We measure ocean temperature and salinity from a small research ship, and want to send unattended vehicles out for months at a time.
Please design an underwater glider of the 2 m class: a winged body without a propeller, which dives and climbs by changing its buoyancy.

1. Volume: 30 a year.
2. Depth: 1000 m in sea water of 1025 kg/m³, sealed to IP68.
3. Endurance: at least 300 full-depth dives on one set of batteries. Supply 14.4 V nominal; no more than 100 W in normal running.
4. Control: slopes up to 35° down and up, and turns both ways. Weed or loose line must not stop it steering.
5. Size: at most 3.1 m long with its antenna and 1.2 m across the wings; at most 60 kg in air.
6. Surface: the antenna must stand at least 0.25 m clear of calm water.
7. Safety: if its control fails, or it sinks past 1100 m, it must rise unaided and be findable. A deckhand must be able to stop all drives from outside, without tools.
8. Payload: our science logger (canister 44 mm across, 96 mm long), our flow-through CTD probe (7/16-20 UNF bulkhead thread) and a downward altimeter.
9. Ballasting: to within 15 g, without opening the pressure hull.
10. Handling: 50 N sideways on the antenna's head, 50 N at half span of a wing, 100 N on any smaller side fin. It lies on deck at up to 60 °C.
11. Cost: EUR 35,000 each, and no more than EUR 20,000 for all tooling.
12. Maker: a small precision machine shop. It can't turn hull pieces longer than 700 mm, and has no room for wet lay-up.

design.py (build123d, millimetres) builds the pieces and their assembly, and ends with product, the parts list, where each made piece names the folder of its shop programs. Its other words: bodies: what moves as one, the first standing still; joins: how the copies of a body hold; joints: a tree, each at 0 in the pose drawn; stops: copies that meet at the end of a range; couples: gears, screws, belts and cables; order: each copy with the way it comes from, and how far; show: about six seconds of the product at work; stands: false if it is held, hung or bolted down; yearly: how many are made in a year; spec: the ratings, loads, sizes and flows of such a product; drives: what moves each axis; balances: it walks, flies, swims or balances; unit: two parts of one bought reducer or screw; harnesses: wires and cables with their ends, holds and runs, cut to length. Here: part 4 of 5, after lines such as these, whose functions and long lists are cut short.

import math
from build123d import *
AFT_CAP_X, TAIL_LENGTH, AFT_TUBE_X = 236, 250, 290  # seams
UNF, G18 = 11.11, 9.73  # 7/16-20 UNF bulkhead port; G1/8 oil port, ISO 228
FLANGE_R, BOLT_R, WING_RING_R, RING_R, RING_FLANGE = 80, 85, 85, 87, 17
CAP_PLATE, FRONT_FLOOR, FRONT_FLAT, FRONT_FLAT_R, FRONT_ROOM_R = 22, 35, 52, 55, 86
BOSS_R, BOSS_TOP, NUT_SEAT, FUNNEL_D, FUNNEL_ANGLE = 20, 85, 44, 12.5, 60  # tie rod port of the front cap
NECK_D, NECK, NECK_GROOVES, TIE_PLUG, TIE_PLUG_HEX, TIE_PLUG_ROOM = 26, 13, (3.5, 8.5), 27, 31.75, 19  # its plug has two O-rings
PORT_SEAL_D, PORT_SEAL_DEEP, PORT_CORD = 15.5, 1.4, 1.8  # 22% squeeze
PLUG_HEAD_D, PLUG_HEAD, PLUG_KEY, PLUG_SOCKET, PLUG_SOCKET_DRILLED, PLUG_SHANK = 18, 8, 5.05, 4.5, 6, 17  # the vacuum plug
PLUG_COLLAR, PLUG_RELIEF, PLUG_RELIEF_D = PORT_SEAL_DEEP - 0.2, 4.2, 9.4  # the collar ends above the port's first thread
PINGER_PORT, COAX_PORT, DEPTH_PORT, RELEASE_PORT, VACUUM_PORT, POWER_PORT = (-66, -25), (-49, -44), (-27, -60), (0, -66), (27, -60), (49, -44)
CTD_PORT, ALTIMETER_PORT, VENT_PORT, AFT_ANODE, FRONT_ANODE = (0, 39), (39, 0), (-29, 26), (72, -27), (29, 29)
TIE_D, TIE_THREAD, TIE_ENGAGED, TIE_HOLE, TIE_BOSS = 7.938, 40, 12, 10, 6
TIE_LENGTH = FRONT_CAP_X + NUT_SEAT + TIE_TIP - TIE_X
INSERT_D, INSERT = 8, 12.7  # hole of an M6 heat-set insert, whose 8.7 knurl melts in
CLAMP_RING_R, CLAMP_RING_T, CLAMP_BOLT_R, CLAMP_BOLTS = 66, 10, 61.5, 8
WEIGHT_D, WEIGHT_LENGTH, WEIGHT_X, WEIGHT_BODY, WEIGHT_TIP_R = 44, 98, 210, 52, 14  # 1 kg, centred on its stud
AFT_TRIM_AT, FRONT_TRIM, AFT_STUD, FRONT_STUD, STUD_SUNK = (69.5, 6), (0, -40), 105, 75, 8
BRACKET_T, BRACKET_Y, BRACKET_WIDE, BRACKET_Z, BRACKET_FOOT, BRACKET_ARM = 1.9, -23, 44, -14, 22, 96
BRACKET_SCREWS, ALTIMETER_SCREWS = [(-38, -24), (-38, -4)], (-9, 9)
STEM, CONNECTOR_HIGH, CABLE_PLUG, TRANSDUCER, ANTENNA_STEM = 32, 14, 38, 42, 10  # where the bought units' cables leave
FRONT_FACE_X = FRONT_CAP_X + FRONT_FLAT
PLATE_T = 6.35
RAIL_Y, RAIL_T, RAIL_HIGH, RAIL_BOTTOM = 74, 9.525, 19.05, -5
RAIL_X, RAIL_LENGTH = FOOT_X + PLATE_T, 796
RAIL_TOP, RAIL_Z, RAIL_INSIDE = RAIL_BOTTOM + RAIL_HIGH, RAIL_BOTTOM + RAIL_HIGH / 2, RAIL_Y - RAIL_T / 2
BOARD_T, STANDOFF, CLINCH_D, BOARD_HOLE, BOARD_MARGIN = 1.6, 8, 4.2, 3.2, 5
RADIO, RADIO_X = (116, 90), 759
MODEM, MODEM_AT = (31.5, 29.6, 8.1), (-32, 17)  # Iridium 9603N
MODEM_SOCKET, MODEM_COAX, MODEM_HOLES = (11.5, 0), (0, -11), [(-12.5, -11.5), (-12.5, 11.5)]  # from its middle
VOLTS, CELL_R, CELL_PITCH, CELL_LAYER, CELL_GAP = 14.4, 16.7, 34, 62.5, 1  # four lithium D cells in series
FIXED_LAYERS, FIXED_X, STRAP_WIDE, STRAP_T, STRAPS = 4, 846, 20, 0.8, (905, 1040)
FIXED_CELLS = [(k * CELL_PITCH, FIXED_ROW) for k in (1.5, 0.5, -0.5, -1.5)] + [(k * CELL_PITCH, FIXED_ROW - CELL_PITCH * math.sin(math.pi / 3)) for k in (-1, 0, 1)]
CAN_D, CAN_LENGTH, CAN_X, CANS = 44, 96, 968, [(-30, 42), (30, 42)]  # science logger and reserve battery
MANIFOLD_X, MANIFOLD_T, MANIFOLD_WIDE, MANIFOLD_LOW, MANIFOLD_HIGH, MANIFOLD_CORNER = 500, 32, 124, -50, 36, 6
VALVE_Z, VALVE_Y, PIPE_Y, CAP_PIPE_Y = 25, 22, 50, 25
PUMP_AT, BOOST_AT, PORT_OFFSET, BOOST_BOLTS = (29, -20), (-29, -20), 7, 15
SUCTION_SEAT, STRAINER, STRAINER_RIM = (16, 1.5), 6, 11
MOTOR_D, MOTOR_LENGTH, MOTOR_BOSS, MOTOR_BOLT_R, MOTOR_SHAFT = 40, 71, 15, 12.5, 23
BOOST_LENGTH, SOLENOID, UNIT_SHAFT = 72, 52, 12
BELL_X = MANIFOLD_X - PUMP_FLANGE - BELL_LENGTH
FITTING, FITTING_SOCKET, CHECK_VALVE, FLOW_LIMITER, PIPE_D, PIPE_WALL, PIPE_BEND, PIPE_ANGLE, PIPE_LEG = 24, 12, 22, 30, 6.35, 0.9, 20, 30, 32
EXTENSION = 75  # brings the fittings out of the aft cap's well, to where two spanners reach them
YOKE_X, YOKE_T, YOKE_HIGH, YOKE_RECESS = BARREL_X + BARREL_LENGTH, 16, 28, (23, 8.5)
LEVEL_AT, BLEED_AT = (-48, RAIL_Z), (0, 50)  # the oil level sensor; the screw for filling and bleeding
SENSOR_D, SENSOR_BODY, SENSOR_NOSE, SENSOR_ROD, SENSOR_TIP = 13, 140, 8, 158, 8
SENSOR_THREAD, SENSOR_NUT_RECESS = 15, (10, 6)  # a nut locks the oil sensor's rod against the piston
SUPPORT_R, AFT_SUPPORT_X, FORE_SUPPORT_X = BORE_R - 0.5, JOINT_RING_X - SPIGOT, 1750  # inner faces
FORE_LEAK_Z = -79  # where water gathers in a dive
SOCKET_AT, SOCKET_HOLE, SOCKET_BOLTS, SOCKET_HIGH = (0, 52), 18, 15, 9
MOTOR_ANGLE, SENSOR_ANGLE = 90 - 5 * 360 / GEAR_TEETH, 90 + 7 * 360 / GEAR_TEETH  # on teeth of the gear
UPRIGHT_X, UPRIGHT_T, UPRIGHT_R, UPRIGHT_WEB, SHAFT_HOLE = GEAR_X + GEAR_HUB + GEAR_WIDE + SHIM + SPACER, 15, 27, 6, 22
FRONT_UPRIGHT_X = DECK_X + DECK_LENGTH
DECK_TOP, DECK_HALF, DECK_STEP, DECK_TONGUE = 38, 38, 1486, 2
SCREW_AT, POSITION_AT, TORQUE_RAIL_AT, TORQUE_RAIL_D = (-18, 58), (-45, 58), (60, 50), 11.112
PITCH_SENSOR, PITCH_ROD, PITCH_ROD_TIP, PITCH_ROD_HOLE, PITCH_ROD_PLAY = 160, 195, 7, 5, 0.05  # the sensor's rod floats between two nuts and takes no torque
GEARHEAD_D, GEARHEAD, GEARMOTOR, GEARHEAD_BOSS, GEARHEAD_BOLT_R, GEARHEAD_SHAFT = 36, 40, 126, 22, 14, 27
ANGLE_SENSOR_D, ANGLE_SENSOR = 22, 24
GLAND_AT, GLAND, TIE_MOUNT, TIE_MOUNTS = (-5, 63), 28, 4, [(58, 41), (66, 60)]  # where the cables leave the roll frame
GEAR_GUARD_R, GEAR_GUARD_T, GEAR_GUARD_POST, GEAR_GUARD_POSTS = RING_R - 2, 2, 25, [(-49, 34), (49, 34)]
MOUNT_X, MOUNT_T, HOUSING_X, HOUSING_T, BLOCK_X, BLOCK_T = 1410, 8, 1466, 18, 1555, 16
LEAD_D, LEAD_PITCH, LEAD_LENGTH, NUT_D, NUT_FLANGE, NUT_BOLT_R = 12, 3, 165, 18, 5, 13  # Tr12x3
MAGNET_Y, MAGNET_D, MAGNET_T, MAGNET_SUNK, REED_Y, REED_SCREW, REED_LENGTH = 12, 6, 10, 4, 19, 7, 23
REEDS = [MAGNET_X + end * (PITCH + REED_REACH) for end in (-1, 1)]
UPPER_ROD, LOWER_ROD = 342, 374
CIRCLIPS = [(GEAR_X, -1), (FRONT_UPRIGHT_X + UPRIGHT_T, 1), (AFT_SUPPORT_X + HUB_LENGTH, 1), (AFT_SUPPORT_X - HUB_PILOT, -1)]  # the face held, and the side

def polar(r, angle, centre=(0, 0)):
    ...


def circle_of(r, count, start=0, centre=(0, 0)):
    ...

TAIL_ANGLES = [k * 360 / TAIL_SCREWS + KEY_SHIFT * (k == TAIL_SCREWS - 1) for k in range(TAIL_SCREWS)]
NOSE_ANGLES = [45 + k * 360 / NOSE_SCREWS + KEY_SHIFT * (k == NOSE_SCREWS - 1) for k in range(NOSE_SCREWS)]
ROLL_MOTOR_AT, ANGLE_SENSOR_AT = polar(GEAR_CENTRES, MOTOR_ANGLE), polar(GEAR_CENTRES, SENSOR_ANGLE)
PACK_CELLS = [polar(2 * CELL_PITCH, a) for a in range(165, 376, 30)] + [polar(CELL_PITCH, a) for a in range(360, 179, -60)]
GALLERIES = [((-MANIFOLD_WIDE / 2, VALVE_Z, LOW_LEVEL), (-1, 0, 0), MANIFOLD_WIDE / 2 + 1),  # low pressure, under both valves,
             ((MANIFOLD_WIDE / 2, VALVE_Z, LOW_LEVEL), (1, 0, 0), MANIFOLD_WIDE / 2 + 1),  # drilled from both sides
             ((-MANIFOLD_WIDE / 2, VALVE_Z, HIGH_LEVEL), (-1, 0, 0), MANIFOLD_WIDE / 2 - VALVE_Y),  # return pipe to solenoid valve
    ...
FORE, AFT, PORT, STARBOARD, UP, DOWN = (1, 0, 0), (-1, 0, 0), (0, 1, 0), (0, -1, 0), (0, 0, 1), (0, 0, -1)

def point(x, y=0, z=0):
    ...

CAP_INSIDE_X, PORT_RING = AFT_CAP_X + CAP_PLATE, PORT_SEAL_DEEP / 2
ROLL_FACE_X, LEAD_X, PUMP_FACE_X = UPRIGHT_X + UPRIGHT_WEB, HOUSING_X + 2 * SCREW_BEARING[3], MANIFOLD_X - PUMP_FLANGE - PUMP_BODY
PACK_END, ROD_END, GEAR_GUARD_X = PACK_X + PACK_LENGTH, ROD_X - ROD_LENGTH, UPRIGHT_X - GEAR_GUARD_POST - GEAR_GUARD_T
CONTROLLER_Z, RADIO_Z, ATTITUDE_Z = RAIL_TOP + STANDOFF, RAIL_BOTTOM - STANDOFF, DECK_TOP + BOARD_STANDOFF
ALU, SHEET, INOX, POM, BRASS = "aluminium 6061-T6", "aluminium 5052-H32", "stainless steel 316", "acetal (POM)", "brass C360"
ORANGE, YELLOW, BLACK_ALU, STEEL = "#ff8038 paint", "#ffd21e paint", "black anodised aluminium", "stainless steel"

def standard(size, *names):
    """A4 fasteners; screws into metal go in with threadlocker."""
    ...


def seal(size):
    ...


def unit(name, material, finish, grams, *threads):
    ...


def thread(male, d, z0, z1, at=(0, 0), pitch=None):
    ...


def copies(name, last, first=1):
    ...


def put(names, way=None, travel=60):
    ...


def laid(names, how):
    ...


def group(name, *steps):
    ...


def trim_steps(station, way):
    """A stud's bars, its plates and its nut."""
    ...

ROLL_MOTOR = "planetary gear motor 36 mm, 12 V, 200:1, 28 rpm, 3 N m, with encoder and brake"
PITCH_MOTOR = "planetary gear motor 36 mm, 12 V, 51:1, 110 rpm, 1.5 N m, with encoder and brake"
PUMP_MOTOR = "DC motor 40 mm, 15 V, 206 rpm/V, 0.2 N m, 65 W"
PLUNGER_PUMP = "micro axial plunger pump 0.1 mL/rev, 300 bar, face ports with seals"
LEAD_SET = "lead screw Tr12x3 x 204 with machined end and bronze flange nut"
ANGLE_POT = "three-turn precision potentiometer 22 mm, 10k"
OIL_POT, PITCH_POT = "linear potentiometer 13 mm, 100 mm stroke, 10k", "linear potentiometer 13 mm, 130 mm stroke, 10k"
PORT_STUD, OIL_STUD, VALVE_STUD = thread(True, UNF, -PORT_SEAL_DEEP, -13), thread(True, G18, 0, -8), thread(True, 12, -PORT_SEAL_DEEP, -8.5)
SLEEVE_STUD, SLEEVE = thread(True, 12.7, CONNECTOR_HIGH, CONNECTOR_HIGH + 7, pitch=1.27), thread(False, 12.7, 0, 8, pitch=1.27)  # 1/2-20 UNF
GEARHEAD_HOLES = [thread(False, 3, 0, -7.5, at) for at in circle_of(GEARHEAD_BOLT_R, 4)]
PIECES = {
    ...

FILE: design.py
    **standard("ISO7380 M3x8", "Tray screw", "Switch screw"),
    **standard("ISO7380 M3x12", "Cheek screw"),
    **standard("ISO7380 M4x12", "Slider screw"),
    **standard("ISO7380 M4x20", "Lug screw", "Shoe screw"),
    **standard("ISO10642 M3x30", "Fin screw"),
    **standard("ISO10642 M4x12", "Fairing screw", "Bridge screw"),
    **standard("ISO10642 M4x14", "Pack frame screw"),
    **standard("ISO10642 M4x16", "Rail end screw", "Deck screw"),
    **standard("ISO10642 M4x40", "Core screw"),
    **standard("ISO10642 M5x30", "Blade screw"),
    **standard("ISO4026 M4x6", "Pinion set screw"),
    **standard("ISO4026 M5x6", "Flange set screw"),
    **standard("ISO10511 M4", "Sensor rod nut"),
    **standard("ISO7040 M5", "Pack nut", "Trim nut"),
    **standard("ISO7040 M6", "Rod clamp nut"),
    **standard("ISO7040 M8", "Tie nut", "Screw lock nut"),
    **standard("ISO4035 M8", "Tie lock nut"),
    **standard("ISO7089 M8", "Tie washer"),
    **standard(f"ROD M5x{UPPER_ROD}", "Upper pack rod"),
    **standard(f"ROD M5x{LOWER_ROD}", "Lower pack rod"),
    **standard(f"ROD M5x{AFT_STUD}", "Aft trim stud"),
    **standard(f"ROD M5x{FRONT_STUD}", "Front trim stud"),
    **standard("STANDOFF M3x8", "Tray standoff"),
    "Rod clamp screw": {"bought": "ISO7380 M6x30", "material": INOX, "finish": "black"},
    "Tail insert": unit("stainless 316 heat-set insert for an 8.0 hole, knurl 8.7, 12.7 long, thread M6", INOX, STEEL, 2.8, thread(False, 6, 0, -INSERT)),
    "Magnet": {"bought": f"MAGNET {MAGNET_D}x{MAGNET_T}"},
    **{f"Roll bearing {ring}": {"bought": "BEARING 6004"} for ring in ("inner", "outer")},
    **{f"Screw bearing {ring}": {"bought": "BEARING 608"} for ring in ("inner", "outer")},
    "Hull O-ring": seal("181x3.5"), "Barrel O-ring": seal("119x3.5"), "Guide O-ring": seal("15x2"), "Port O-ring": seal("11.2x1.8"), "Suction O-ring": seal("12x2"),
    "Plug O-ring": seal("22x2"), "Valve O-ring": seal("5.5x1.5"),
    "Clocking pin": unit("slotted spring pin ISO 8752 3 x 10, stainless", "stainless spring steel 301", STEEL, 0.4),
    "Guide pin": unit("slotted spring pin ISO 8752 5 x 20, stainless", "stainless spring steel 301", STEEL, 2),
    "Roll stop pin": unit("slotted spring pin ISO 8752 6 x 30, stainless", "stainless spring steel 301", STEEL, 4.3),
    "Key": unit("parallel key DIN 6885-3 A 5 x 3 x 16", "steel C45", "steel", 1.8),
    "Circlip": unit("shaft circlip DIN 471 20 x 1.2, groove 19 x 1.3", "spring steel", "blackened spring steel", 1.3),
    "Guide bush": unit("flanged plain bush 20 x 23 x 16.5, flange 30, plastic", "filled pa6 with solid lubricant", "dark grey plastic", 3),
    "Gear shim": unit("shim ring DIN 988 20 x 28 x 0.5", "steel", "steel", 1.2),
    "Screw spacer": unit("bearing spacer ring 8 x 12 x 2", "steel", "steel", 1),
    "Deck standoff": unit("brass board pillar M3 x 10 with 6 mm stud", "brass", "brass", 2.2, thread(True, 3, -0.75, -6), thread(False, 3, 10, 4)),
    "Guard standoff": unit("brass board pillar M3 x 25 with 6 mm stud", "brass", "brass", 5.5, thread(True, 3, -0.75, -6), thread(False, 3, GEAR_GUARD_POST, GEAR_GUARD_POST - 6)),
    "Radome potting": unit("two-part epoxy potting resin", "epoxy resin", "black plastic", 5.6),
    "Cable potting": unit("two-part polyurethane potting resin for subsea cable joints", "polyurethane resin", "black plastic", 4.4),
    "Bleed seal": unit("bonded seal M6, 6.7 x 11 x 1, nitrile, 400 bar", "steel", "zinc steel", 0.4),
    "Gallery plug": unit("expander sealing plug 6 mm, 350 bar", INOX, STEEL, 1.3),
    "Anode": unit("zinc disc anode 22 x 12", "zinc", "zinc", 30),
    "Battery strap": {**unit("polyester hook-and-loop strap 20 mm", "fabric", "black fabric", 6), "flexible": True},
    "Fixed battery": unit("lithium battery pack 14.4 V, 28 D cells 4S7P, 91 Ah, with diodes and 7.5 A fuse", "lithium cells", "#3a62b0 plastic", 2700),
    "Pitch battery": unit("lithium battery pack 14.4 V, 60 D cells 4S15P, 195 Ah, with diodes and 7.5 A fuse", "lithium cells", "#3a62b0 plastic", 5800),
    "Reserve battery": unit("lithium battery pack 15 V, 5 CR123A cells, 1.5 Ah, 1.5 A, with 2 A fuse, in a sleeve 44 x 96", "lithium cells", "#3a62b0 plastic", 120),
    "Power connector": unit("subsea bulkhead connector, 2 pins, 7/16-20, 600 bar, with leads", INOX, STEEL, 45, PORT_STUD, SLEEVE_STUD),
    "Shorting plug": unit("subsea shorting plug, 2 pins, with locking sleeve 1/2-20", POM, "green plastic", 10, SLEEVE),
    "Coax connector": unit("subsea coaxial bulkhead connector 50 ohm, 7/16-20, SMA inside", INOX, STEEL, 45, PORT_STUD, SLEEVE_STUD),
    "Coax plug": unit("subsea coaxial plug 50 ohm, 600 bar, moulded on its cable, with locking sleeve 1/2-20", POM, "black plastic", 12, SLEEVE),
    "Altimeter connector": unit("subsea bulkhead connector, 4 pins, 7/16-20, 600 bar", INOX, STEEL, 35, PORT_STUD, SLEEVE_STUD),
    "Altimeter plug": unit("subsea plug, 4 pins, 600 bar, moulded on its cable, with locking sleeve 1/2-20", POM, "black plastic", 12, SLEEVE),
    "Weight release": unit("burn-wire release 15 V 1 A, 500 N, 7/16-20 bulkhead, M8 drop stud", INOX, STEEL, 50, PORT_STUD,
                           thread(True, 8, AFT_CAP_X - WEIGHT_X, AFT_CAP_X - WEIGHT_X + 10)),
    "Depth transducer": unit("pressure transducer 0-160 bar, 3.3 V ratiometric 10-90%, 7/16-20", INOX, STEEL, 60, thread(True, UNF, -PORT_SEAL_DEEP, -10)),
    "CTD probe": unit("flow-through CTD probe 2000 m, 8-24 V 0.3 W, RS-485, 7/16-20 bulkhead", "titanium", "grey titanium", 170, PORT_STUD),
    "Hull vent": unit("subsea pressure relief valve for battery housings, lets gas out at 0.7 bar, 600 bar outside, 7/16-20", "titanium", "grey titanium", 20, PORT_STUD),
    "Altimeter": unit("altimeter 200 kHz, 100 m range, 8-24 V 1 W, RS-485", POM, "black plastic", 160,
                      *({"male": False, "d": 4, "pitch": 0.7, "from": [BRACKET_Y, 0, z], "to": [BRACKET_Y + 8, 0, z]} for z in ALTIMETER_SCREWS)),
    "Antenna": unit("potted helical antenna for GPS, Iridium and 900 MHz", "copper in epoxy", "black plastic", 25),
    "Trunk socket": unit("panel receptacle Micro-Fit 2x3 with flange and leads", "PA6", "white plastic", 4),
    "Cable gland": unit("cable gland M10x1, clamps 4 to 6.5 mm", "PA6", "grey plastic", 3, thread(True, 10, 0, -6)),
    "Tie mount": unit("self-adhesive cable tie mount 12.5 x 12.5", "PA6", "white plastic", 0.3),
    "Limit switch": unit("reed limit switch, flange mount 23 x 14 x 6, pull-in 20 to 25 AT", "PBT", "black plastic", 4),
    "Leak probe": unit("leak probe, two electrodes", "PVC", "grey plastic", 3),
    "Science logger": unit("science data logger 8-24 V 0.4 W, RS-485, canister 44 x 96", "aluminium", "blue anodised aluminium", 240),
    "Pinger": unit("potted acoustic locator pinger 37.5 kHz, 15 V 2 W, with water switch, 600 bar, 7/16-20 bulkhead", INOX, "black rubber", 90, PORT_STUD),
    "Satellite modem": unit("Iridium 9603N SBD transceiver, 5 V, Samtec ST4 plug and U.FL", "aluminium", "tin", 11, *(thread(False, 2, 0, 5, at) for at in MODEM_HOLES)),
    "Pipe fitting": unit("compression fitting 1/4 in tube x G1/8 with captive seal, 316, 300 bar", INOX, STEEL, 24, OIL_STUD),
    "Port extension": unit("extension adaptor G1/8 male-female x 75 with captive seal, 316, 300 bar", INOX, STEEL, 56, OIL_STUD, thread(False, G18, EXTENSION, EXTENSION - 10)),
    "Oil strainer": unit("screw-in strainer G1/8, 60 micron gauze on a pierced disc, 300 bar", INOX, STEEL, 2, thread(True, G18, 0, -STRAINER)),
    "Flow limiter": unit("pressure-compensated flow limiter 0.4 L/min, G1/8 male-female with captive seal, 300 bar", INOX, STEEL, 36, OIL_STUD,
                         thread(False, G18, FLOW_LIMITER, FLOW_LIMITER - 10)),
    "Check valve": unit("check valve G1/8 male-female with captive seal, 300 bar", INOX, STEEL, 26, OIL_STUD, thread(False, G18, CHECK_VALVE, CHECK_VALVE - 10)),
    "Relief valve": unit("relief valve cartridge M12x1, set to 130 bar", "steel", "zinc steel", 45, VALVE_STUD),
    "Solenoid valve": unit("2/2 solenoid poppet valve cartridge M12x1, closed at rest, 250 bar, 15 V 8 W", "steel", "black plastic", 150, VALVE_STUD),
    "Boost pump": unit("reversible micro gear pump with motor, 15 V 10 W, 0.5 L/min, 1 bar bypass each way, face ports with seals", "steel", "zinc steel", 190),
    "Plunger pump": unit(PLUNGER_PUMP, "steel", "steel", 290),
    "Plunger pump shaft": unit(PLUNGER_PUMP, "steel", "steel", 6),
    "Pump motor": unit(PUMP_MOTOR, "steel", "black paint", 460, *(thread(False, 3, 0, -7, at) for at in circle_of(MOTOR_BOLT_R, 4, 45))),
    "Pump motor shaft": unit(PUMP_MOTOR, "steel", "steel", 20),
    "Coupling": unit("jaw coupling 19 x 28 with clamp hubs and plastic spider, bores 8 and 6, 3 N m", "aluminium", "red anodised aluminium", 17),
    "Roll motor": unit(ROLL_MOTOR, "steel", "zinc steel", 450, *GEARHEAD_HOLES),
    "Roll motor shaft": unit(ROLL_MOTOR, "steel", "steel", 14),
    "Pitch motor": unit(PITCH_MOTOR, "steel", "zinc steel", 450, *GEARHEAD_HOLES),
    "Pitch motor shaft": unit(PITCH_MOTOR, "steel", "steel", 14),

    "Lead screw": unit(LEAD_SET, "stainless steel 303", STEEL, 129, thread(True, 8, -14, -26)),
    "Lead nut": unit(LEAD_SET, "bronze", "bronze", 55, *(thread(False, 3, 0, -NUT_FLANGE, at) for at in circle_of(NUT_BOLT_R, 4))),
    "Angle sensor": unit(ANGLE_POT, "PBT", "blue plastic", 20, thread(True, 10, 0, UPRIGHT_WEB)),
    "Angle sensor shaft": unit(ANGLE_POT, "steel", "steel", 7),
    "Oil sensor": unit(OIL_POT, "aluminium", BLACK_ALU, 40, thread(True, 8, 0, SENSOR_NOSE)),
    "Oil sensor rod": unit(OIL_POT, INOX, STEEL, 15, thread(True, 4, 0, SENSOR_THREAD)),
    "Pitch sensor": unit(PITCH_POT, "aluminium", BLACK_ALU, 45, thread(True, 8, 0, SENSOR_NOSE)),
    "Pitch sensor rod": unit(PITCH_POT, INOX, STEEL, 17, thread(True, 4, 0, BLOCK_T + 2 * PITCH_ROD_TIP)),
}
PIECES["Aft cap"]["threads"] = [thread(False, 8, CAP_PLATE, CAP_PLATE - TIE_ENGAGED - 2), thread(False, UNF, PORT_SEAL_DEEP, CAP_PLATE, VACUUM_PORT)]
PIECES["Front cap"]["threads"] = [thread(False, 24, BOSS_TOP - NECK - 1, BOSS_TOP - TIE_PLUG - 3)]
PIECES["Tie port plug"]["threads"] = [thread(True, 24, -NECK - 3, -TIE_PLUG)]
PIECES["Tie rod"]["threads"] = [thread(True, 8, 0, TIE_THREAD), thread(True, 8, TIE_LENGTH, TIE_LENGTH - TIE_THREAD)]
PIECES["Vacuum plug"]["threads"] = [thread(True, UNF, -PLUG_RELIEF, -PLUG_SHANK)]

JOINS = [
    *([f"Clocking pin-{k + 1}", f"{ring}-1", "press"] for k, ring in enumerate(("Aft cap", "Wing ring", "Wing ring", "Joint ring", "Joint ring", "Front cap", "Fin tube"))),
    *([f"Guide pin-{k}", f"Chassis rail-{k}", "press"] for k in (1, 2)),
    *([name, "Upper tray-1", "press"] for name in copies("Tray standoff", 6)),  # self-clinching
    *([name, "Radio tray-1", "press"] for name in copies("Tray standoff", 10, 7)),
    *([name, "Manifold-1", "press"] for name in copies("Gallery plug", len(GALLERIES))),  # slid in, then expanded by its ball into the wall
    *([name, "Tail fin-1", "press"] for name in copies("Tail insert", 4)),  # knurled and set hot
    *([name, held, "tie"] for name in copies("Battery strap", 2) for held in ("Fixed battery-1", "Battery tray-1")),
    *([name, "Central shaft-1", "snap"] for name in copies("Circlip", len(CIRCLIPS))),
    ["Rod bush-1", "Central shaft-1", "press"], ["Leak probe-2", "Fore support plate-1", "glue"], ["Wear ring-1", "Fore support plate-1", "snap"],
    ["Antenna rod-1", "Tail fin-1", "clamp"], ["Antenna-1", "Antenna rod-1", "glue"], ["Radome-1", "Antenna rod-1", "glue"],
    ["Radome potting-1", "Radome-1", "glue"], ["Radome potting-1", "Antenna-1", "glue"], ["Cable potting-1", "Antenna rod-1", "glue"], ["Cable potting-1", "Antenna-1", "glue"],
    ["Leak probe-1", "Chassis foot-1", "glue"], ["Tie mount-1", "Front bracket-1", "glue"], ["Tie mount-2", "Fore support plate-1", "glue"],
    ["Return pipe-1", "Pipe fitting-1", "crimp"], ["Return pipe-1", "Pipe fitting-3", "crimp"],  # the fitting's nut swages a ferrule on
    ["Pressure pipe-1", "Pipe fitting-2", "crimp"], ["Pressure pipe-1", "Pipe fitting-4", "crimp"],
    ["Coupling-1", "Pump motor shaft-1", "clamp"], ["Coupling-1", "Plunger pump shaft-1", "clamp"],
    ["Coupling-2", "Pitch motor shaft-1", "clamp"], ["Coupling-2", "Lead screw-1", "clamp"],
    ["Roll bearing outer-1", "Roll bracket-1", "press"], ["Roll bearing outer-2", "Front bracket-1", "press"], ["Roll stop pin-1", "Roll bracket-1", "press"],
    ["Buffer-1", "Roll bracket-1", "glue"], ["Buffer-2", "Front bracket-1", "glue"],
    ["Guide bush-1", "Rear pack cover-1", "press"], ["Guide bush-2", "Front pack cover-1", "press"], ["Magnet-1", "Pack bridge-1", "glue"],
]

BODIES = {
    "hull": [],
    "roll frame": ["Roll bracket-1", "Front bracket-1", "Drive deck-1", "Torque rail-1", "Roll stop pin-1", "Cable gland-1", "Tie mount-1", "Roll motor-1", "Angle sensor-1", "Motor mount-1",
                   "Gear guard-1", *copies("Guard standoff", 2), *copies("Guard screw", 2),
                   "Pitch motor-1", "Bearing housing-1", "Bearing retainer-1", "Pitch sensor-1", "Attitude board-1", *copies("Roll bearing outer", 2),
                   *copies("Screw bearing outer", 2), *copies("Frame screw", 6), *copies("Buffer", 2), *copies("Gearhead screw", 8), *copies("Deck screw", 4),
                   *copies("Retainer screw", 4), *copies("Limit switch", 2), *copies("Switch screw", 4), *copies("Deck standoff", 4), *copies("Board screw", 14, 11)],
    "pitch pack": ["Pitch battery-1", "Rear pack cover-1", "Front pack cover-1", "Pack bridge-1", "Nut block-1", "Lead nut-1", "Pitch sensor rod-1", "Torque slider-1",
                   "Magnet-1", *copies("Pack frame", 2), *copies("Guide bush", 2), *copies("Counterweight", 2), *copies("Upper pack rod", 2),
                   *copies("Lower pack rod", 2), *copies("Pack nut", 8), *copies("Bridge screw", 6), *copies("Pack frame screw", 2), *copies("Block screw", 4), *copies("Slider screw", 2),
                   *copies("Sensor rod nut", 2)],
    "pitch spindle": ["Lead screw-1", "Coupling-2", "Pitch motor shaft-1", "Screw spacer-1", "Screw lock nut-1", *copies("Screw bearing inner", 2)],
    "drive pinion": ["Drive pinion-1", "Roll motor shaft-1", "Pinion set screw-1"],
    "sensor pinion": ["Sensor pinion-1", "Angle sensor shaft-1", "Pinion set screw-2"],
    "pump rotor": ["Pump motor shaft-1", "Coupling-1", "Plunger pump shaft-1"],
    "oil piston": ["Reservoir piston-1", "Barrel O-ring-2", "Guide O-ring-2", "Oil sensor rod-1", "Sensor rod nut-3", "Bleed seal-1", "Bleed screw-1"],
}

ORDER = [
    # the aft cap
    put("Aft cap-1"), put(copies("Hull O-ring", 2), FORE), put(["Clocking pin-1", "Port O-ring-6"], FORE, 100), put(copies("Port O-ring", 5), AFT),
    put("Bladder core-1", AFT), put(copies("Core screw", 2) + copies("Oil strainer", 2), AFT),
    put("Pinger-1", AFT), put(["Power connector-1", "Coax connector-1", "Weight release-1"], AFT),
    put(["Depth transducer-1", *copies("Port extension", 2)], FORE, 100), put(copies("Pipe fitting", 2), FORE),
    put("Bladder-1", AFT), put("Clamp ring-1", AFT, 200), put(copies("Bladder screw", CLAMP_BOLTS), AFT, 200), put("Anode-1", AFT, 200), put("Anode screw-1", AFT, 200),
    put("Tie rod-1", FORE, 100), put("Tie lock nut-1", FORE, 1700),
    # the buoyancy engine and its chassis
    group("pump drive", put("Pump bell-1"), put(["Pump motor-1", "Pump motor shaft-1"], AFT), put(copies("Pump motor screw", 4), FORE, 100)),
    group("piston", put("Reservoir yoke-1"), put(["Oil sensor-1", "Oil sensor rod-1"], FORE, 150), put("Sensor rod nut-3", AFT),
          put("Reservoir piston-1", AFT), put(["Barrel O-ring-2", "Guide O-ring-2"], AFT)),
    group("solenoid valve", put("Solenoid valve-1"), put(["Port O-ring-10", "Valve O-ring-1"], FORE)),
    group("relief valve", put("Relief valve-1"), put(["Port O-ring-11", "Valve O-ring-2"], FORE)),
    group("chassis", put("Reservoir cover-1"), put(["Barrel O-ring-1", "Guide O-ring-1"], FORE), put("Oil strainer-3", AFT), put("Suction O-ring-1", AFT),
          put("Guide tube-1", FORE), put("Reservoir barrel-1", FORE, 150), put("@piston", FORE, 150),
          put("Manifold-1", AFT), put(copies("Manifold screw", 3), AFT),
          *(put(f"Gallery plug-{k + 1}", (0, *way[:2]), 40) for k, (_, way, _) in enumerate(GALLERIES)),
          put(["Check valve-1", "Flow limiter-1"], AFT), put(copies("Pipe fitting", 4, 3), AFT), put("@solenoid valve", AFT, 100), put("@relief valve", AFT, 100),
          put(["Plunger pump-1", "Plunger pump shaft-1"], AFT, 100), put("Coupling-1", AFT), put("@pump drive", AFT, 120), put(copies("Bell screw", 4), AFT, 200),
          put("Boost pump-1", AFT, 200), put(copies("Boost screw", 4), AFT, 200), put(["Return pipe-1", "Pressure pipe-1"], AFT, 200),
          put("Chassis rail-1", STARBOARD), put(copies("Lug screw", 4), STARBOARD), put("Chassis rail-2", PORT), put(copies("Lug screw", 8, 5), PORT),
          put(copies("Guide pin", 2), FORE), put("Chassis foot-1", AFT, 100), put(copies("Rail end screw", 4), AFT, 100), put("Leak probe-1", DOWN)),
    put("@chassis", FORE, 1700), put(copies("Foot screw", 4), FORE, 1600),
    put("Bleed seal-1", FORE, 150), put("Bleed screw-1", FORE, 150),  # after filling under vacuum, nose up
    # trays, boards, fixed battery and payload
    group("upper tray", put("Upper tray-1"), put(copies("Tray standoff", 6), DOWN), put("Controller board-1", UP), put(copies("Board screw", 6), UP)),
    group("radio", put("Radio board-1"), put("Satellite modem-1", DOWN), put(copies("Modem screw", 2), UP)),
    group("radio tray", put("Radio tray-1"), put(copies("Tray standoff", 10, 7), UP), put("@radio", DOWN), put(copies("Board screw", 10, 7), DOWN)),
    group("battery tray", put("Battery tray-1"), put("Fixed battery-1", DOWN), laid(copies("Battery strap", 2), "wound")),
    group("payload", put("Payload cheek-1"), put(["Science logger-1", "Reserve battery-1"], FORE), put("Payload cheek-2", FORE)),
    put(copies("Deck standoff", 6, 5), UP), put("Compass board-1", UP), put(copies("Board screw", 16, 15), UP),
    put("@upper tray", UP, 120), put(copies("Tray screw", 6), UP, 120), put("@radio tray", DOWN, 120), put("@battery tray", DOWN, 120),
    put(copies("Tray screw", 16, 7), DOWN, 120), put("@payload", UP, 120), put(copies("Cheek screw", 4), UP, 120),
    # aft and middle hull
    group("wing ring", put("Wing ring-1"), put(["Clocking pin-2", *copies("Hull O-ring", 4, 3)], AFT), put(["Clocking pin-3", *copies("Hull O-ring", 6, 5)], FORE)),
    group("fin tube", put("Fin tube-1"), put(["Clocking pin-7", *copies("Hull O-ring", 14, 13)], AFT)),
    put("Aft tube-1", FORE, 1700), put("@wing ring", FORE, 1400), put("Middle tube-1", FORE, 1300),
    put("Chassis shoe-1", DOWN), put(copies("Shoe screw", 2), STARBOARD), put(copies("Shoe screw", 4, 3), PORT), put("@fin tube", FORE, 1100),
    # the pitch pack and the roll frame on their shaft
    group("bridge", put("Pack bridge-1"), put(["Nut block-1", "Magnet-1"], UP), put(copies("Bridge screw", 2), DOWN)),
    group("pack", put("Pitch battery-1"), put("Pack frame-1", AFT, 150), put("Pack frame-2", FORE, 150), put("Rear pack cover-1", AFT), put("Front pack cover-1", FORE),
          put(["Guide bush-1", "Counterweight-1", "Torque slider-1"], AFT), put(["Guide bush-2", "Counterweight-2"], FORE),
          put(copies("Upper pack rod", 2) + copies("Lower pack rod", 2), FORE, 400), put(copies("Pack nut", 4) + copies("Slider screw", 2), AFT),
          put(copies("Pack nut", 8, 5), FORE), put("@bridge", UP), put(copies("Bridge screw", 6, 3) + copies("Pack frame screw", 2), UP, 80)),
    group("spindle", put("Bearing housing-1"), put(["Screw bearing inner-1", "Screw bearing outer-1"], AFT), put(["Screw bearing inner-2", "Screw bearing outer-2"], AFT),
          put("Bearing retainer-1", AFT), put(copies("Retainer screw", 4), AFT), put(["Lead screw-1", "Lead nut-1"], FORE), put("Screw spacer-1", AFT),
          put("Screw lock nut-1", AFT), put("Coupling-2", AFT), put(["Pitch sensor-1", "Pitch sensor rod-1"], AFT, 150), put("Sensor rod nut-1", FORE, 100)),
    group("pitch drive", put("Motor mount-1"), put(["Pitch motor-1", "Pitch motor shaft-1"], AFT), put(copies("Gearhead screw", 8, 5), FORE)),
    group("roll bracket", put("Roll bracket-1"), put(["Roll bearing inner-1", "Roll bearing outer-1"], AFT), put("Cable gland-1", AFT), put("Roll stop pin-1", AFT), put("Buffer-1", FORE),
          put(["Roll motor-1", "Roll motor shaft-1"], FORE), put(copies("Gearhead screw", 4), AFT), put(["Angle sensor-1", "Angle sensor shaft-1"], FORE, 180),
          put(["Drive pinion-1", "Sensor pinion-1"], AFT), put("Pinion set screw-1", (0, *polar(1, MOTOR_ANGLE))), put("Pinion set screw-2", (0, *polar(1, SENSOR_ANGLE))),
          put(copies("Guard standoff", 2), AFT)),
    group("frame", put("Drive deck-1"), put("@spindle", UP), put("@pitch drive", AFT, 220), put(copies("Deck screw", 4), DOWN),
          put(copies("Limit switch", 2) + copies("Deck standoff", 4), UP), put(copies("Switch screw", 4), UP),
          put("@roll bracket", AFT, 150), put("Torque rail-1", PORT), put(copies("Frame screw", 3), AFT)),
    group("front bracket", put("Front bracket-1"), put(["Roll bearing inner-2", "Roll bearing outer-2"], FORE), put("Buffer-2", AFT), put("Tie mount-1", FORE)),
    group("aft support", put("Aft support plate-1"), put("Shaft flange-1", FORE), put(copies("Flange screw", 4), FORE), put("Trunk socket-1", AFT), put(copies("Socket screw", 2), AFT)),
    group("fore support", put("Fore support plate-1"), put("Wear ring-1", FORE), put("Shaft flange-2", AFT), put(copies("Flange screw", 8, 5), AFT),
          put("Tie mount-2", AFT), put("Leak probe-2", FORE)),
    group("joint ring", put("Joint ring-1"), put(["Clocking pin-4", *copies("Hull O-ring", 8, 7)], AFT), put(["Clocking pin-5", *copies("Hull O-ring", 10, 9)], FORE)),
    group("mass shifter", put("Central shaft-1"), put("Rod bush-1", FORE), put("Circlip-3", AFT), put("Key-1", PORT), put("@aft support", AFT),
          put("Circlip-4", AFT), put("Flange set screw-1", PORT, 100),
          put("Circlip-1", FORE, 580), put("Key-2", PORT, 100), put("@joint ring", FORE, 650), put(copies("Plate screw", 4), AFT),
          put("Gear guard-1", FORE, 580), put("Central gear-1", FORE, 580), put("Gear shim-1", FORE, 580), put("Gear spacer-1", FORE, 580),
          put("@frame", FORE, 580), put(copies("Guard screw", 2), AFT, 100), put("@pack", FORE, 520),
          put(copies("Block screw", 4), FORE, 240), put("Sensor rod nut-2", FORE, 240), put("Attitude board-1", UP), put(copies("Board screw", 14, 11), UP),
          put("@front bracket", FORE, 100), put(copies("Frame screw", 6, 4), FORE, 100),
          put("Circlip-2", FORE, 100), put("Key-3", PORT, 100), put("@fore support", FORE), put("Flange set screw-2", PORT, 100)),
    put("@mass shifter", FORE, 800), put("Fore tube-1", FORE, 750),
    # the front cap closes the hull
    group("front cap", put("Front cap-1"), put(["Clocking pin-6", *copies("Hull O-ring", 12, 11)], AFT), put(copies("Port O-ring", 9, 7), FORE),
          put(["CTD probe-1", "Altimeter connector-1", "Hull vent-1"], FORE), put("Anode-2", FORE, 120), put("Anode screw-2", FORE, 120)),
    group("tie port plug", put("Tie port plug-1"), put(copies("Plug O-ring", 2), AFT)),
    put("@front cap", FORE, 120), put("Tie washer-1", FORE, 120), put("Tie nut-1", FORE, 120), put("@tie port plug", FORE, 120),
    put("Vacuum plug-1", AFT, 200),  # the hull is pumped down through a cup over the plug, whose sealed key then screws it home
    put("Shorting plug-1", AFT, 200), put("Drop weight-1", AFT, 160),
    # what is wet; the antenna's cable is threaded aft through fin and rod, bare end first, then soldered on and cast in
    put(copies("Aft trim stud", 2), AFT, 200), put("Bladder guard-1", AFT, 220), put("Front trim stud-1", FORE, 200),
    *trim_steps(0, AFT), *trim_steps(1, AFT), *trim_steps(2, FORE),
    put("Coax plug-1", AFT, 200), put("Altimeter plug-1", FORE, 120),
    group("altimeter", put("Altimeter bracket-1"), put("Altimeter-1", PORT), put(copies("Altimeter screw", 2), STARBOARD)),
    put("@altimeter", FORE, 120), put(copies("Bracket screw", 2), FORE, 120), put("Intake duct-1", FORE), put("Nose fairing-1", FORE, 220),
    group("tail", put("Tail fin-1"), put(copies("Tail insert", 4), FORE), put("Tail fairing-1", FORE, 80), put("Tail ring-1", FORE, 280), put(copies("Tail screw", 4), FORE, 280),
          put("Antenna rod-1", AFT, 100), put("Rod clamp screw-1", STARBOARD, 130), put("Rod clamp nut-1", PORT, 120),
          put("Antenna-1", AFT), put("Radome-1", AFT, 120), laid(["Radome potting-1"], "poured"),
          laid(["Cable potting-1"], "poured")),  # radome down, through the rod's vent and up to it
    put("@tail", AFT, 200),
    *(put(f"Fairing screw-{k + 1}", (0, *polar(1, angle))) for k, angle in enumerate(TAIL_ANGLES + NOSE_ANGLES)),
    put(["Wing holder-1", "Fin rail-1"], STARBOARD), put(copies("Holder screw", 4) + copies("Fin rail screw", 4), STARBOARD), put(["Wing-1", "Delta fin-1"], STARBOARD),
    put(["Wing holder-2", "Fin rail-2"], PORT), put(copies("Holder screw", 8, 5) + copies("Fin rail screw", 8, 5), PORT), put(["Wing-2", "Delta fin-2"], PORT),
    put(copies("Blade screw", 6) + copies("Fin screw", 6), UP, 130),
]


# Supply: two lithium packs of 14.4 V in parallel (J1, and J2 through the trunk), a 7 A fuse each, and a main switch that the shorting
# plug holds shut: pulling the plug, wet or dry, stops every drive. Rails of the controller: +14V; MOTOR 6.3 A (pump motor); AUX 1.5 A
# (boost pump, valve); +3V3 2 A on each board; +5V 2 A (modem). On only while they are needed: DRIVE 2 A (Q16: attitude board), RADIO (Q18)
# and PAYLOAD (Q20), 1.1 A together, and from the attitude board CTD (Q13) and ALT (Q15), 0.3 A together.
# SAFE, from +14V or the 15 V reserve battery (J8, by "Reserve"), feeds the timer's own 3.3 V, RELEASE 1.5 A and BEACON 0.3 A.
# Q5 keeps the reserve apart until the plug has been set, and parts it again when the plug is pulled at the surface.
# Pump motor 4.3 to 5 A at 100 bar, limited to 6.4 A: Q2; boost pump 0.7 A: bridge U7; solenoid valve 0.5 A: Q11; all by "Engine".
# Burn wire 1 A: Q12, and pinger: Q14, both switched in their plus, by the processor, the 89 s timer or the 106 bar trip;
# shorting plug: Q3; depth transducer and aft leak probe: inputs; all by "Aft cap".
# Oil sensor: analogue input, by "Oil level". Compass board: I2C, by "Compass". Science logger: RS-485, by "Payload".
# Attitude board: roll motor 0.6 A (limited to 0.85 A): bridge U4; its brake: Q11; its encoder and the angle sensor: inputs; all by "Roll drive".
# Pitch motor likewise: bridge U5; its brake: Q12; its encoder and the pitch sensor: inputs; all by "Pitch drive". They run in turn.
# Limit switches: inputs, by "Limits". CTD probe: the RS-485 bus; altimeter: an RS-485 pair of its own; fore leak probe: input; all by "Nose".
# Antenna: radio board, by "Antenna feed" and "Antenna cable". Satellite modem: plugged onto the radio board's J3, and by "Modem lead".
# The RS-485 bus has a TVS array at each plug by which it leaves a board.
def header(board, ref, **more):
    return {"board": f"{board} board-1", "ref": ref, **more}


def outlet(on, by, at, out, row=PORT, **more):
    return {"on": on, "by": by, "at": point(*at), "out": out, "row": row, **more}


def tie(on, at, along):
    return {"tie": on, "at": point(*at), "along": along}


def tape(on, at, along):
    return {"by": "tape", "on": on, "at": point(*at), "along": along}


def fork(at, along):
    return {"at": point(*at), "along": along}


def run(*way, cover=None):
    way = [point(*stop) if isinstance(stop, tuple) else stop for stop in way]
    return {"via": way, "cover": cover} if cover else way


def wires(size, start, finish, *cores):
    """cores: net, pin at the start, pin at the finish, colour, amps."""
    return [[net, f"{start}.{a}", f"{finish}.{b}", f"{size} {colour}", amps] for net, a, b, colour, amps in cores]


def bus_wires(size, start, finish, supply, amps):
    return wires(size, start, finish, (supply, 1, 1, "red", amps), ("GND", 2, 2, "black", amps), ("BUS_A", 3, 3, "white", 0.03), ("BUS_B", 4, 4, "green", 0.03))


def divider_wires(finish, net, first):
    return wires("AWG26 PTFE", "board", finish, ("+3V3", first, 1, "orange", 0.01), (net, first + 1, 2, "white", 0.01), ("GND", first + 2, 3, "black", 0.01))


def drive_wires(axis):
    cores = [(axis + "_A", "red", 1), (axis + "_B", "blue", 1), ("DRIVE", "brown", 0.15), (axis + "_BRAKE", "grey", 0.15),
             ("+3V3", "orange", 0.02), ("GND", "black", 0.02), (axis + "_E1", "yellow", 0.01), (axis + "_E2", "green", 0.01)]
    return wires("AWG26 PTFE", "board", "motor", *((net, k, k, colour, amps) for k, (net, colour, amps) in enumerate(cores, 1))) + divider_wires("sensor", axis + "_POT", 9)


def helix(x0, x1, r, start, way=1):
    """One turn round the central shaft; it opens and closes as the frame rolls."""
    return [(x0 + (x1 - x0) * k / 6, *polar(r, start + way * 45 * (k + 1))) for k in range(7)]


def rail_ties(side, z, stations):
    return {f"t{k}": tie(f"Chassis rail-{(side + 3) // 2}", (x, side * RAIL_Y, z), AFT) for k, x in enumerate(stations, 1)}


STEM_X, FRONT_STEM_X = AFT_CAP_X + STEM, FRONT_FACE_X - STEM
TRUNK_WIRES = [*wires("AWG18 silicone", "board", "socket", ("PACK", 1, 1, "red", 4), ("GND", 4, 4, "black", 4)),
               *wires("AWG22 silicone", "board", "socket", ("DRIVE", 2, 2, "orange", 2), ("GND", 5, 5, "black", 2)),
               *wires("AWG24 silicone", "board", "socket", ("BUS_A", 3, 3, "white", 0.03), ("BUS_B", 6, 6, "green", 0.03))]

HARNESSES = [
    {"name": "Engine", "after": "Cheek screw-1",
     "ends": {"board": header("Controller", "J3"), "motor": outlet("Pump motor-1", "lead", (BELL_X - MOTOR_LENGTH, *PUMP_AT), AFT),
              "boost": outlet("Boost pump-1", "lead", (MANIFOLD_X - BOOST_LENGTH, *BOOST_AT), AFT),
              "valve": outlet("Solenoid valve-1", "lead", (MANIFOLD_X - SOLENOID, -VALVE_Y, VALVE_Z), AFT)},
     "holds": {**rail_ties(1, RAIL_TOP + 2.5, (688, 590, 485, 425)), "t5": tape("Chassis rail-2", (365, RAIL_Y, RAIL_TOP + 2), AFT),
               "y": fork((398, -5, 28), STARBOARD)},
     "runs": [run("board", 90, (728, 44, 52), (708, 66, 28), "t1", 105, "t2", 110, "t3", 65, "t4", cover="braid"),
              run("t4", 65, "t5", 120, (335, 60, 25), (319, 42, 5), (322, 30, -17), "motor", cover="twisted"),
              run("t4", 105, (402, 62, 32), (398, 35, 36), "y", cover="braid"),
              run("y", 60, (415, -22, 25), "valve", cover="twisted"), run("y", 85, (398, -26, 10), (408, -29, -17), "boost", cover="twisted")],
     "wires": [*wires("AWG18 PTFE", "board", "motor", ("MOTOR", 8, 1, "red", 4.3), ("PUMP", 4, 2, "black", 4.3)),
               *wires("AWG22 PTFE", "board", "boost", ("BOOST_A", 3, 1, "yellow", 0.7), ("BOOST_B", 7, 2, "blue", 0.7)),
               *wires("AWG22 PTFE", "board", "valve", ("AUX", 6, 1, "brown", 0.5), ("VALVE", 2, 2, "grey", 0.5))]},
    {"name": "Aft cap", "after": "Cheek screw-1",
     "ends": {"board": header("Controller", "J4", fitted_in_place=True), "power": outlet("Power connector-1", "lead", (STEM_X, *POWER_PORT), FORE),
              "release": outlet("Weight release-1", "lead", (STEM_X, *RELEASE_PORT), FORE),
              "pinger": outlet("Pinger-1", "lead", (STEM_X, *PINGER_PORT), FORE),
              "depth": outlet("Depth transducer-1", "lead", (CAP_INSIDE_X + TRANSDUCER, *DEPTH_PORT), FORE),
              "leak": outlet("Leak probe-1", "lead", (RAIL_X + 4, 0, 4 - BOLT_R), UP)},
     "holds": {**rail_ties(-1, RAIL_TOP + 2.5, (688, 590, 485, 365)), "y": fork((320, -40, -18), DOWN)},
     "runs": [run("board", 85, (732, -48, 46), (710, -67, 27), "t1", 105, "t2", 110, "t3", 125, "t4", 100, (335, -62, 26), (320, -45, 10), "y", cover="braid"),
              run("y", 145, (320, -25, -40), (316, 25, -44), (296, 47, -44), "power", cover="twisted"), run("y", 100, (312, -15, -42), (285, 0, -64), "release", cover="twisted"),
              run("y", 60, (318, -31, -50), "depth", cover="twisted"), run("y", 85, (330, -20, -42), (331, -2, -62), "leak", cover="twisted"),
              run("y", 80, (312, -46, -36), (290, -63, -28), "pinger", cover="twisted")],
     "wires": [*wires("AWG24 PTFE", "board", "power", ("PLUG", 1, 1, "violet", 0.01), ("GND", 2, 2, "black", 0.01)),
               *wires("AWG24 PTFE", "board", "release", ("BURN", 3, 1, "red", 1), ("GND", 4, 2, "black", 1)), *divider_wires("depth", "DEPTH", 5),
               *wires("AWG26 PTFE", "board", "leak", ("LEAK", 8, 1, "yellow", 0.01), ("GND", 9, 2, "black", 0.01)),
               *wires("AWG26 PTFE", "board", "pinger", ("PING", 10, 1, "blue", 0.15), ("GND", 11, 2, "black", 0.15))]},
    {"name": "Antenna feed", "after": "Cheek screw-1",
     "ends": {"board": header("Radio", "J2", out=DOWN), "cap": outlet("Coax connector-1", "SMA", (STEM_X, *COAX_PORT), FORE)},
     "holds": {**rail_ties(-1, RAIL_BOTTOM - 2.3, (650, 560, 492)), "t4": tape("Chassis rail-1", (375, -RAIL_Y, RAIL_BOTTOM - 2.3), AFT)},
     "runs": [run("board", 185, (720, 12, -62), (712, -30, -58), (698, -60, -40), (680, -72, -20), "t1", 93, "t2", 70, "t3", 121, "t4", 112, "cap")],
     "cables": [{"kind": "coax 0.141 flexible low-loss, 0.5 dB/m at 1.6 GHz", "d": 4.1, "from": "board", "to": "cap"}]},
    {"name": "Modem lead", "after": "Modem screw-1",
     "ends": {"board": header("Radio", "J4", out=DOWN, exit=PORT),
              "modem": outlet("Satellite modem-1", "U.FL", (RADIO_X + MODEM_AT[0] + MODEM_COAX[0], -MODEM_AT[1] - MODEM_COAX[1], RADIO_Z - BOARD_T - MODEM[2]), DOWN, exit=AFT)},
     "runs": [run("board", 50, (718, 10, -19), (709, 2, -22), (716, -6, -24), "modem")],
     "cables": [{"kind": "coax 1.13", "d": 1.13, "from": "board", "to": "modem"}]},
    {"name": "Compass", "after": "Cheek screw-1",
     "ends": {"board": header("Controller", "J9"), "compass": header("Compass", "J1")},
     "runs": [run("board", 65, (716, -17, 50), (697, -6, 51), "compass", cover="twisted")],
     "wires": wires("AWG26 PTFE", "board", "compass", ("+3V3", 1, 1, "orange", 0.01), ("SCL", 2, 2, "yellow", 0.01), ("GND", 3, 3, "black", 0.01), ("SDA", 4, 4, "green", 0.01))},
    {"name": "Oil level", "after": "Cheek screw-1",
     "ends": {"board": header("Controller", "J5"), "sensor": outlet("Oil sensor-1", "lead", (YOKE_X + YOKE_T + SENSOR_BODY, *LEVEL_AT), FORE)},
     "runs": [run("board", 90, (841, -50, 42), (849, -61, 28), (848, -60, 10), "sensor", cover="twisted")],
     "wires": divider_wires("sensor", "OIL", 1)},
    {"name": "Radio link", "after": "Cheek screw-1",
     "ends": {"board": header("Controller", "J6"), "radio": header("Radio", "J1")},
     "runs": [run("board", 130, (857, -50, 43), (862, -61, 28), (860, -58, 8), (845, -36, 3), (833, -25, -11), "radio", cover="twisted")],
     "wires": bus_wires("AWG24 PTFE", "board", "radio", "RADIO", 0.8)},
    {"name": "Fixed battery", "after": "Cheek screw-1",  # guided by the upper tray's window; braid keeps its edge off the wires
     "ends": {"board": header("Controller", "J1"), "pack": outlet("Fixed battery-1", "lead", (FIXED_X, *FIXED_CELLS[-1]), AFT)},
     "runs": [run("board", 160, (843, 46, 53), (848, 60, 35), (848, 61, 12), (835, 58, -15), (830, 42, -46), "pack", cover="braid")],
     "wires": wires("AWG18 silicone", "board", "pack", ("FIXED", 1, 1, "red", 4), ("GND", 2, 2, "black", 4))},
    {"name": "Payload", "after": "Cheek screw-1",
     "ends": {"board": header("Controller", "J7"), "logger": outlet("Science logger-1", "JST PH 4", (CAN_X, *CANS[0]), AFT)},
     "runs": [run("board", 75, (922, -30, 50), "logger", cover="twisted")],
     "wires": bus_wires("AWG26 PTFE", "board", "logger", "PAYLOAD", 0.05)},
    {"name": "Reserve", "after": "Cheek screw-1",
     "ends": {"board": header("Controller", "J8"), "pack": outlet("Reserve battery-1", "lead", (CAN_X, *CANS[1]), AFT)},
     "runs": [run("board", 85, (920, 2, 48), (942, 24, 42), "pack", cover="twisted")],
     "wires": wires("AWG24 PTFE", "board", "pack", ("RESERVE", 1, 1, "red", 1.2), ("GND", 2, 2, "black", 1.2))},
    {"name": "Trunk", "after": "Cheek screw-1",  # its loop lets the plug be mated before the hull is pushed shut
     "ends": {"board": header("Controller", "J2"), "socket": outlet("Trunk socket-1", "Micro-Fit 2x3", (AFT_SUPPORT_X - PLATE_T - SOCKET_HIGH, *SOCKET_AT), AFT)},
     "holds": {f"t{k}": tie("Reserve battery-1", (CAN_X + x, *polar(CAN_D / 2 + 2.8, 145, CANS[1])), FORE) for k, x in enumerate((28, 68), 1)},
     "runs": [run("board", 125, (912, 30, 60), (940, 6, 60), (967, 2, 58), "t1", 42, "t2", 230, (1065, 2, 58), (1088, 18, 54), (1094, 45, 35), (1090, 25, 14), (1084, -12, 20), (1086, -14, 44), "socket", cover="twisted")],
     "wires": TRUNK_WIRES},
    {"name": "Roll loop", "after": "Flange set screw-2",
     "ends": {"socket": outlet("Trunk socket-1", "lead", (AFT_SUPPORT_X - PLATE_T + SOCKET_HIGH, *SOCKET_AT), FORE), "board": header("Attitude", "J1", fitted_in_place=True)},
     "holds": {"gland": {"by": "Cable gland-1", "at": point(UPRIGHT_X - GLAND / 2, *GLAND_AT), "along": FORE}, "t1": tie("Roll motor-1", (1305, *polar(20.5, 150, ROLL_MOTOR_AT)), FORE)},
     "runs": [run("socket", 375, *helix(1156, 1174, 52, 90), "gland", cover="braid"), run("gland", 105, "t1", 120, (1360, 10, 74), (1395, 11, 81), "board", cover="twisted")],
     "wires": TRUNK_WIRES},
    {"name": "Roll drive", "after": "Flange set screw-2",
     "ends": {"board": header("Attitude", "J3"), "motor": outlet("Roll motor-1", "JST PH 8", (ROLL_FACE_X + GEARMOTOR, *ROLL_MOTOR_AT), FORE),
              "sensor": outlet("Angle sensor-1", "lead", (ROLL_FACE_X + ANGLE_SENSOR, *ANGLE_SENSOR_AT), FORE)},
     "holds": {f"t{k}": tie("Drive deck-1", (x, 2, DECK_TOP + 1.2), AFT) for k, x in enumerate((1350, 1295), 1)},
     "runs": [run("board", 75, (1405, 36, 70), (1380, 30, 61), "motor", cover="twisted"),
              run("board", 95, (1404, 30, 66), (1382, 16, 50), "t1", 60, "t2", 70, (1275, -12, 42), (1267, -34, 48), "sensor", cover="twisted")],
     "wires": drive_wires("ROLL")},
    {"name": "Pitch drive", "after": "Flange set screw-2",
     "ends": {"board": header("Attitude", "J4"), "motor": outlet("Pitch motor-1", "JST PH 8", (MOUNT_X - GEARMOTOR, *SCREW_AT), AFT),
              "sensor": outlet("Pitch sensor-1", "lead", (HOUSING_X - PITCH_SENSOR, *POSITION_AT), AFT)},
     "holds": {"t1": tie("Pitch motor-1", (1330, *polar(19.6, 0, SCREW_AT)), AFT), "y": fork((1280, 3, 55), AFT)},
     "runs": [run("board", 110, (1406, 22, 72), (1375, 12, 64), "t1", 55, "y", 50, (1262, -8, 53), "motor", cover="twisted"),
              run("y", 105, (1258, -8, 50), (1264, -32, 62), (1285, -45, 60), "sensor", cover="twisted")],
     "wires": drive_wires("PITCH")},
    {"name": "Limits", "after": "Flange set screw-2",
     "ends": {"board": header("Attitude", "J5"), "aft": outlet("Limit switch-1", "lead", (REEDS[0] + REED_LENGTH / 2, MAGNET_Y, DECK_TOP + 3), FORE),
              "fore": outlet("Limit switch-2", "lead", (REEDS[1] - REED_LENGTH / 2, MAGNET_Y, DECK_TOP + 3), AFT)},
     "holds": {"t1": tie("Drive deck-1", (1595, 18, DECK_TOP + 1.2), FORE)},
     "runs": [run("board", 85, (1538, 25, 67), (1560, 22, 56), (1580, 18, 42), "t1", 65, "fore", cover="twisted"),
              run("board", 95, (1538, 22, 67), (1555, 21, 56), (1550, 19, 42), (1535, 15, 41), "aft", cover="twisted")],
     "wires": [*wires("AWG26 PTFE", "board", "aft", ("AFT_LIMIT", 1, 1, "white", 0.01), ("GND", 2, 2, "black", 0.01)),
               *wires("AWG26 PTFE", "board", "fore", ("FORE_LIMIT", 3, 1, "yellow", 0.01), ("GND", 4, 2, "black", 0.01))]},
    {"name": "Pitch battery", "after": "Flange set screw-2",  # an arch across the hull, which sways as the pack slides
     "ends": {"board": header("Attitude", "J2"), "pack": outlet("Pitch battery-1", "lead", (PACK_END - 20, *polar(CELL_R, 60, PACK_CELLS[0])), (0, *polar(1, 60)), FORE)},
     "holds": {"t1": tie("Torque rail-1", (1595, *polar(7.8, 140, TORQUE_RAIL_AT)), FORE)},
     "runs": [run("board", 98, (1537, 18, 79), (1562, 42, 62), "t1", 180, (1622, 35, 70), (1622, -8, 82), (1615, -44, 64), "pack", cover="twisted")],
     "wires": wires("AWG18 silicone", "board", "pack", ("PACK", 1, 1, "red", 4), ("GND", 2, 2, "black", 4))},
    {"name": "Nose", "after": "Flange set screw-2",  # its tails are long enough to plug in before the front cap goes on
     "ends": {"board": header("Attitude", "J6"), "ctd": outlet("CTD probe-1", "JST GH 4", (FRONT_STEM_X, *CTD_PORT), AFT),
              "altimeter": outlet("Altimeter connector-1", "JST GH 5", (FRONT_STEM_X, *ALTIMETER_PORT), AFT),
              "leak": outlet("Leak probe-2", "lead", (FORE_SUPPORT_X + PLATE_T + 4, 0, FORE_LEAK_Z + 4), UP)},
     "holds": {**{f"t{k}": tie("Drive deck-1", (x, DECK_HALF - 2, DECK_TOP + 1.8), FORE) for k, x in enumerate((1570, 1642), 1)},
               "t3": tie("Tie mount-1", (FRONT_UPRIGHT_X + UPRIGHT_T + TIE_MOUNT + 1.7, *polar(*TIE_MOUNTS[0])), (0, *polar(1, TIE_MOUNTS[0][1] - 90))),
               "t4": tie("Tie mount-2", (FORE_SUPPORT_X - TIE_MOUNT - 1.7, *polar(*TIE_MOUNTS[1])), (0, *polar(1, TIE_MOUNTS[1][1] - 90))),
               "t5": tape("Fore support plate-1", (FORE_SUPPORT_X + PLATE_T + 1.1, 0, -38), DOWN)},
     "runs": [run("board", 65, (1536, 37, 68), (1552, 36, 50), "t1", 75, "t2", 110, (1665, 35, 42), (1692, 28, 52), (1713, 25, 54), (1724, 32, 50), "t3", 305, *helix(1730, 1740, 46, 50, -1), "t4", cover="twisted"),
              run("t4", 230, (1756, 50, 38), (1770, 42, 0), (1778, 0, -24), (1788, -26, 14), "ctd", cover="twisted"),
              run("t4", 185, (1756, 53, 40), (1770, 66, 5), (1780, 54, -34), (1790, 32, -22), "altimeter", cover="twisted"),
              run("t4", 140, (1754, 47, 40), (1762, 44, 10), (1762, 18, -18), "t5", 38, "leak", cover="twisted")],
     "wires": [*bus_wires("AWG28 silicone", "board", "ctd", "CTD", 0.03),
               *wires("AWG28 silicone", "board", "altimeter", ("ALT", 7, 1, "orange", 0.1), ("GND", 8, 2, "black", 0.1), ("ALT_A", 9, 3, "grey", 0.03), ("ALT_B", 10, 4, "blue", 0.03)),
               *wires("AWG28 silicone", "board", "leak", ("LEAK", 5, 1, "yellow", 0.01), ("GND", 6, 2, "black", 0.01))]},
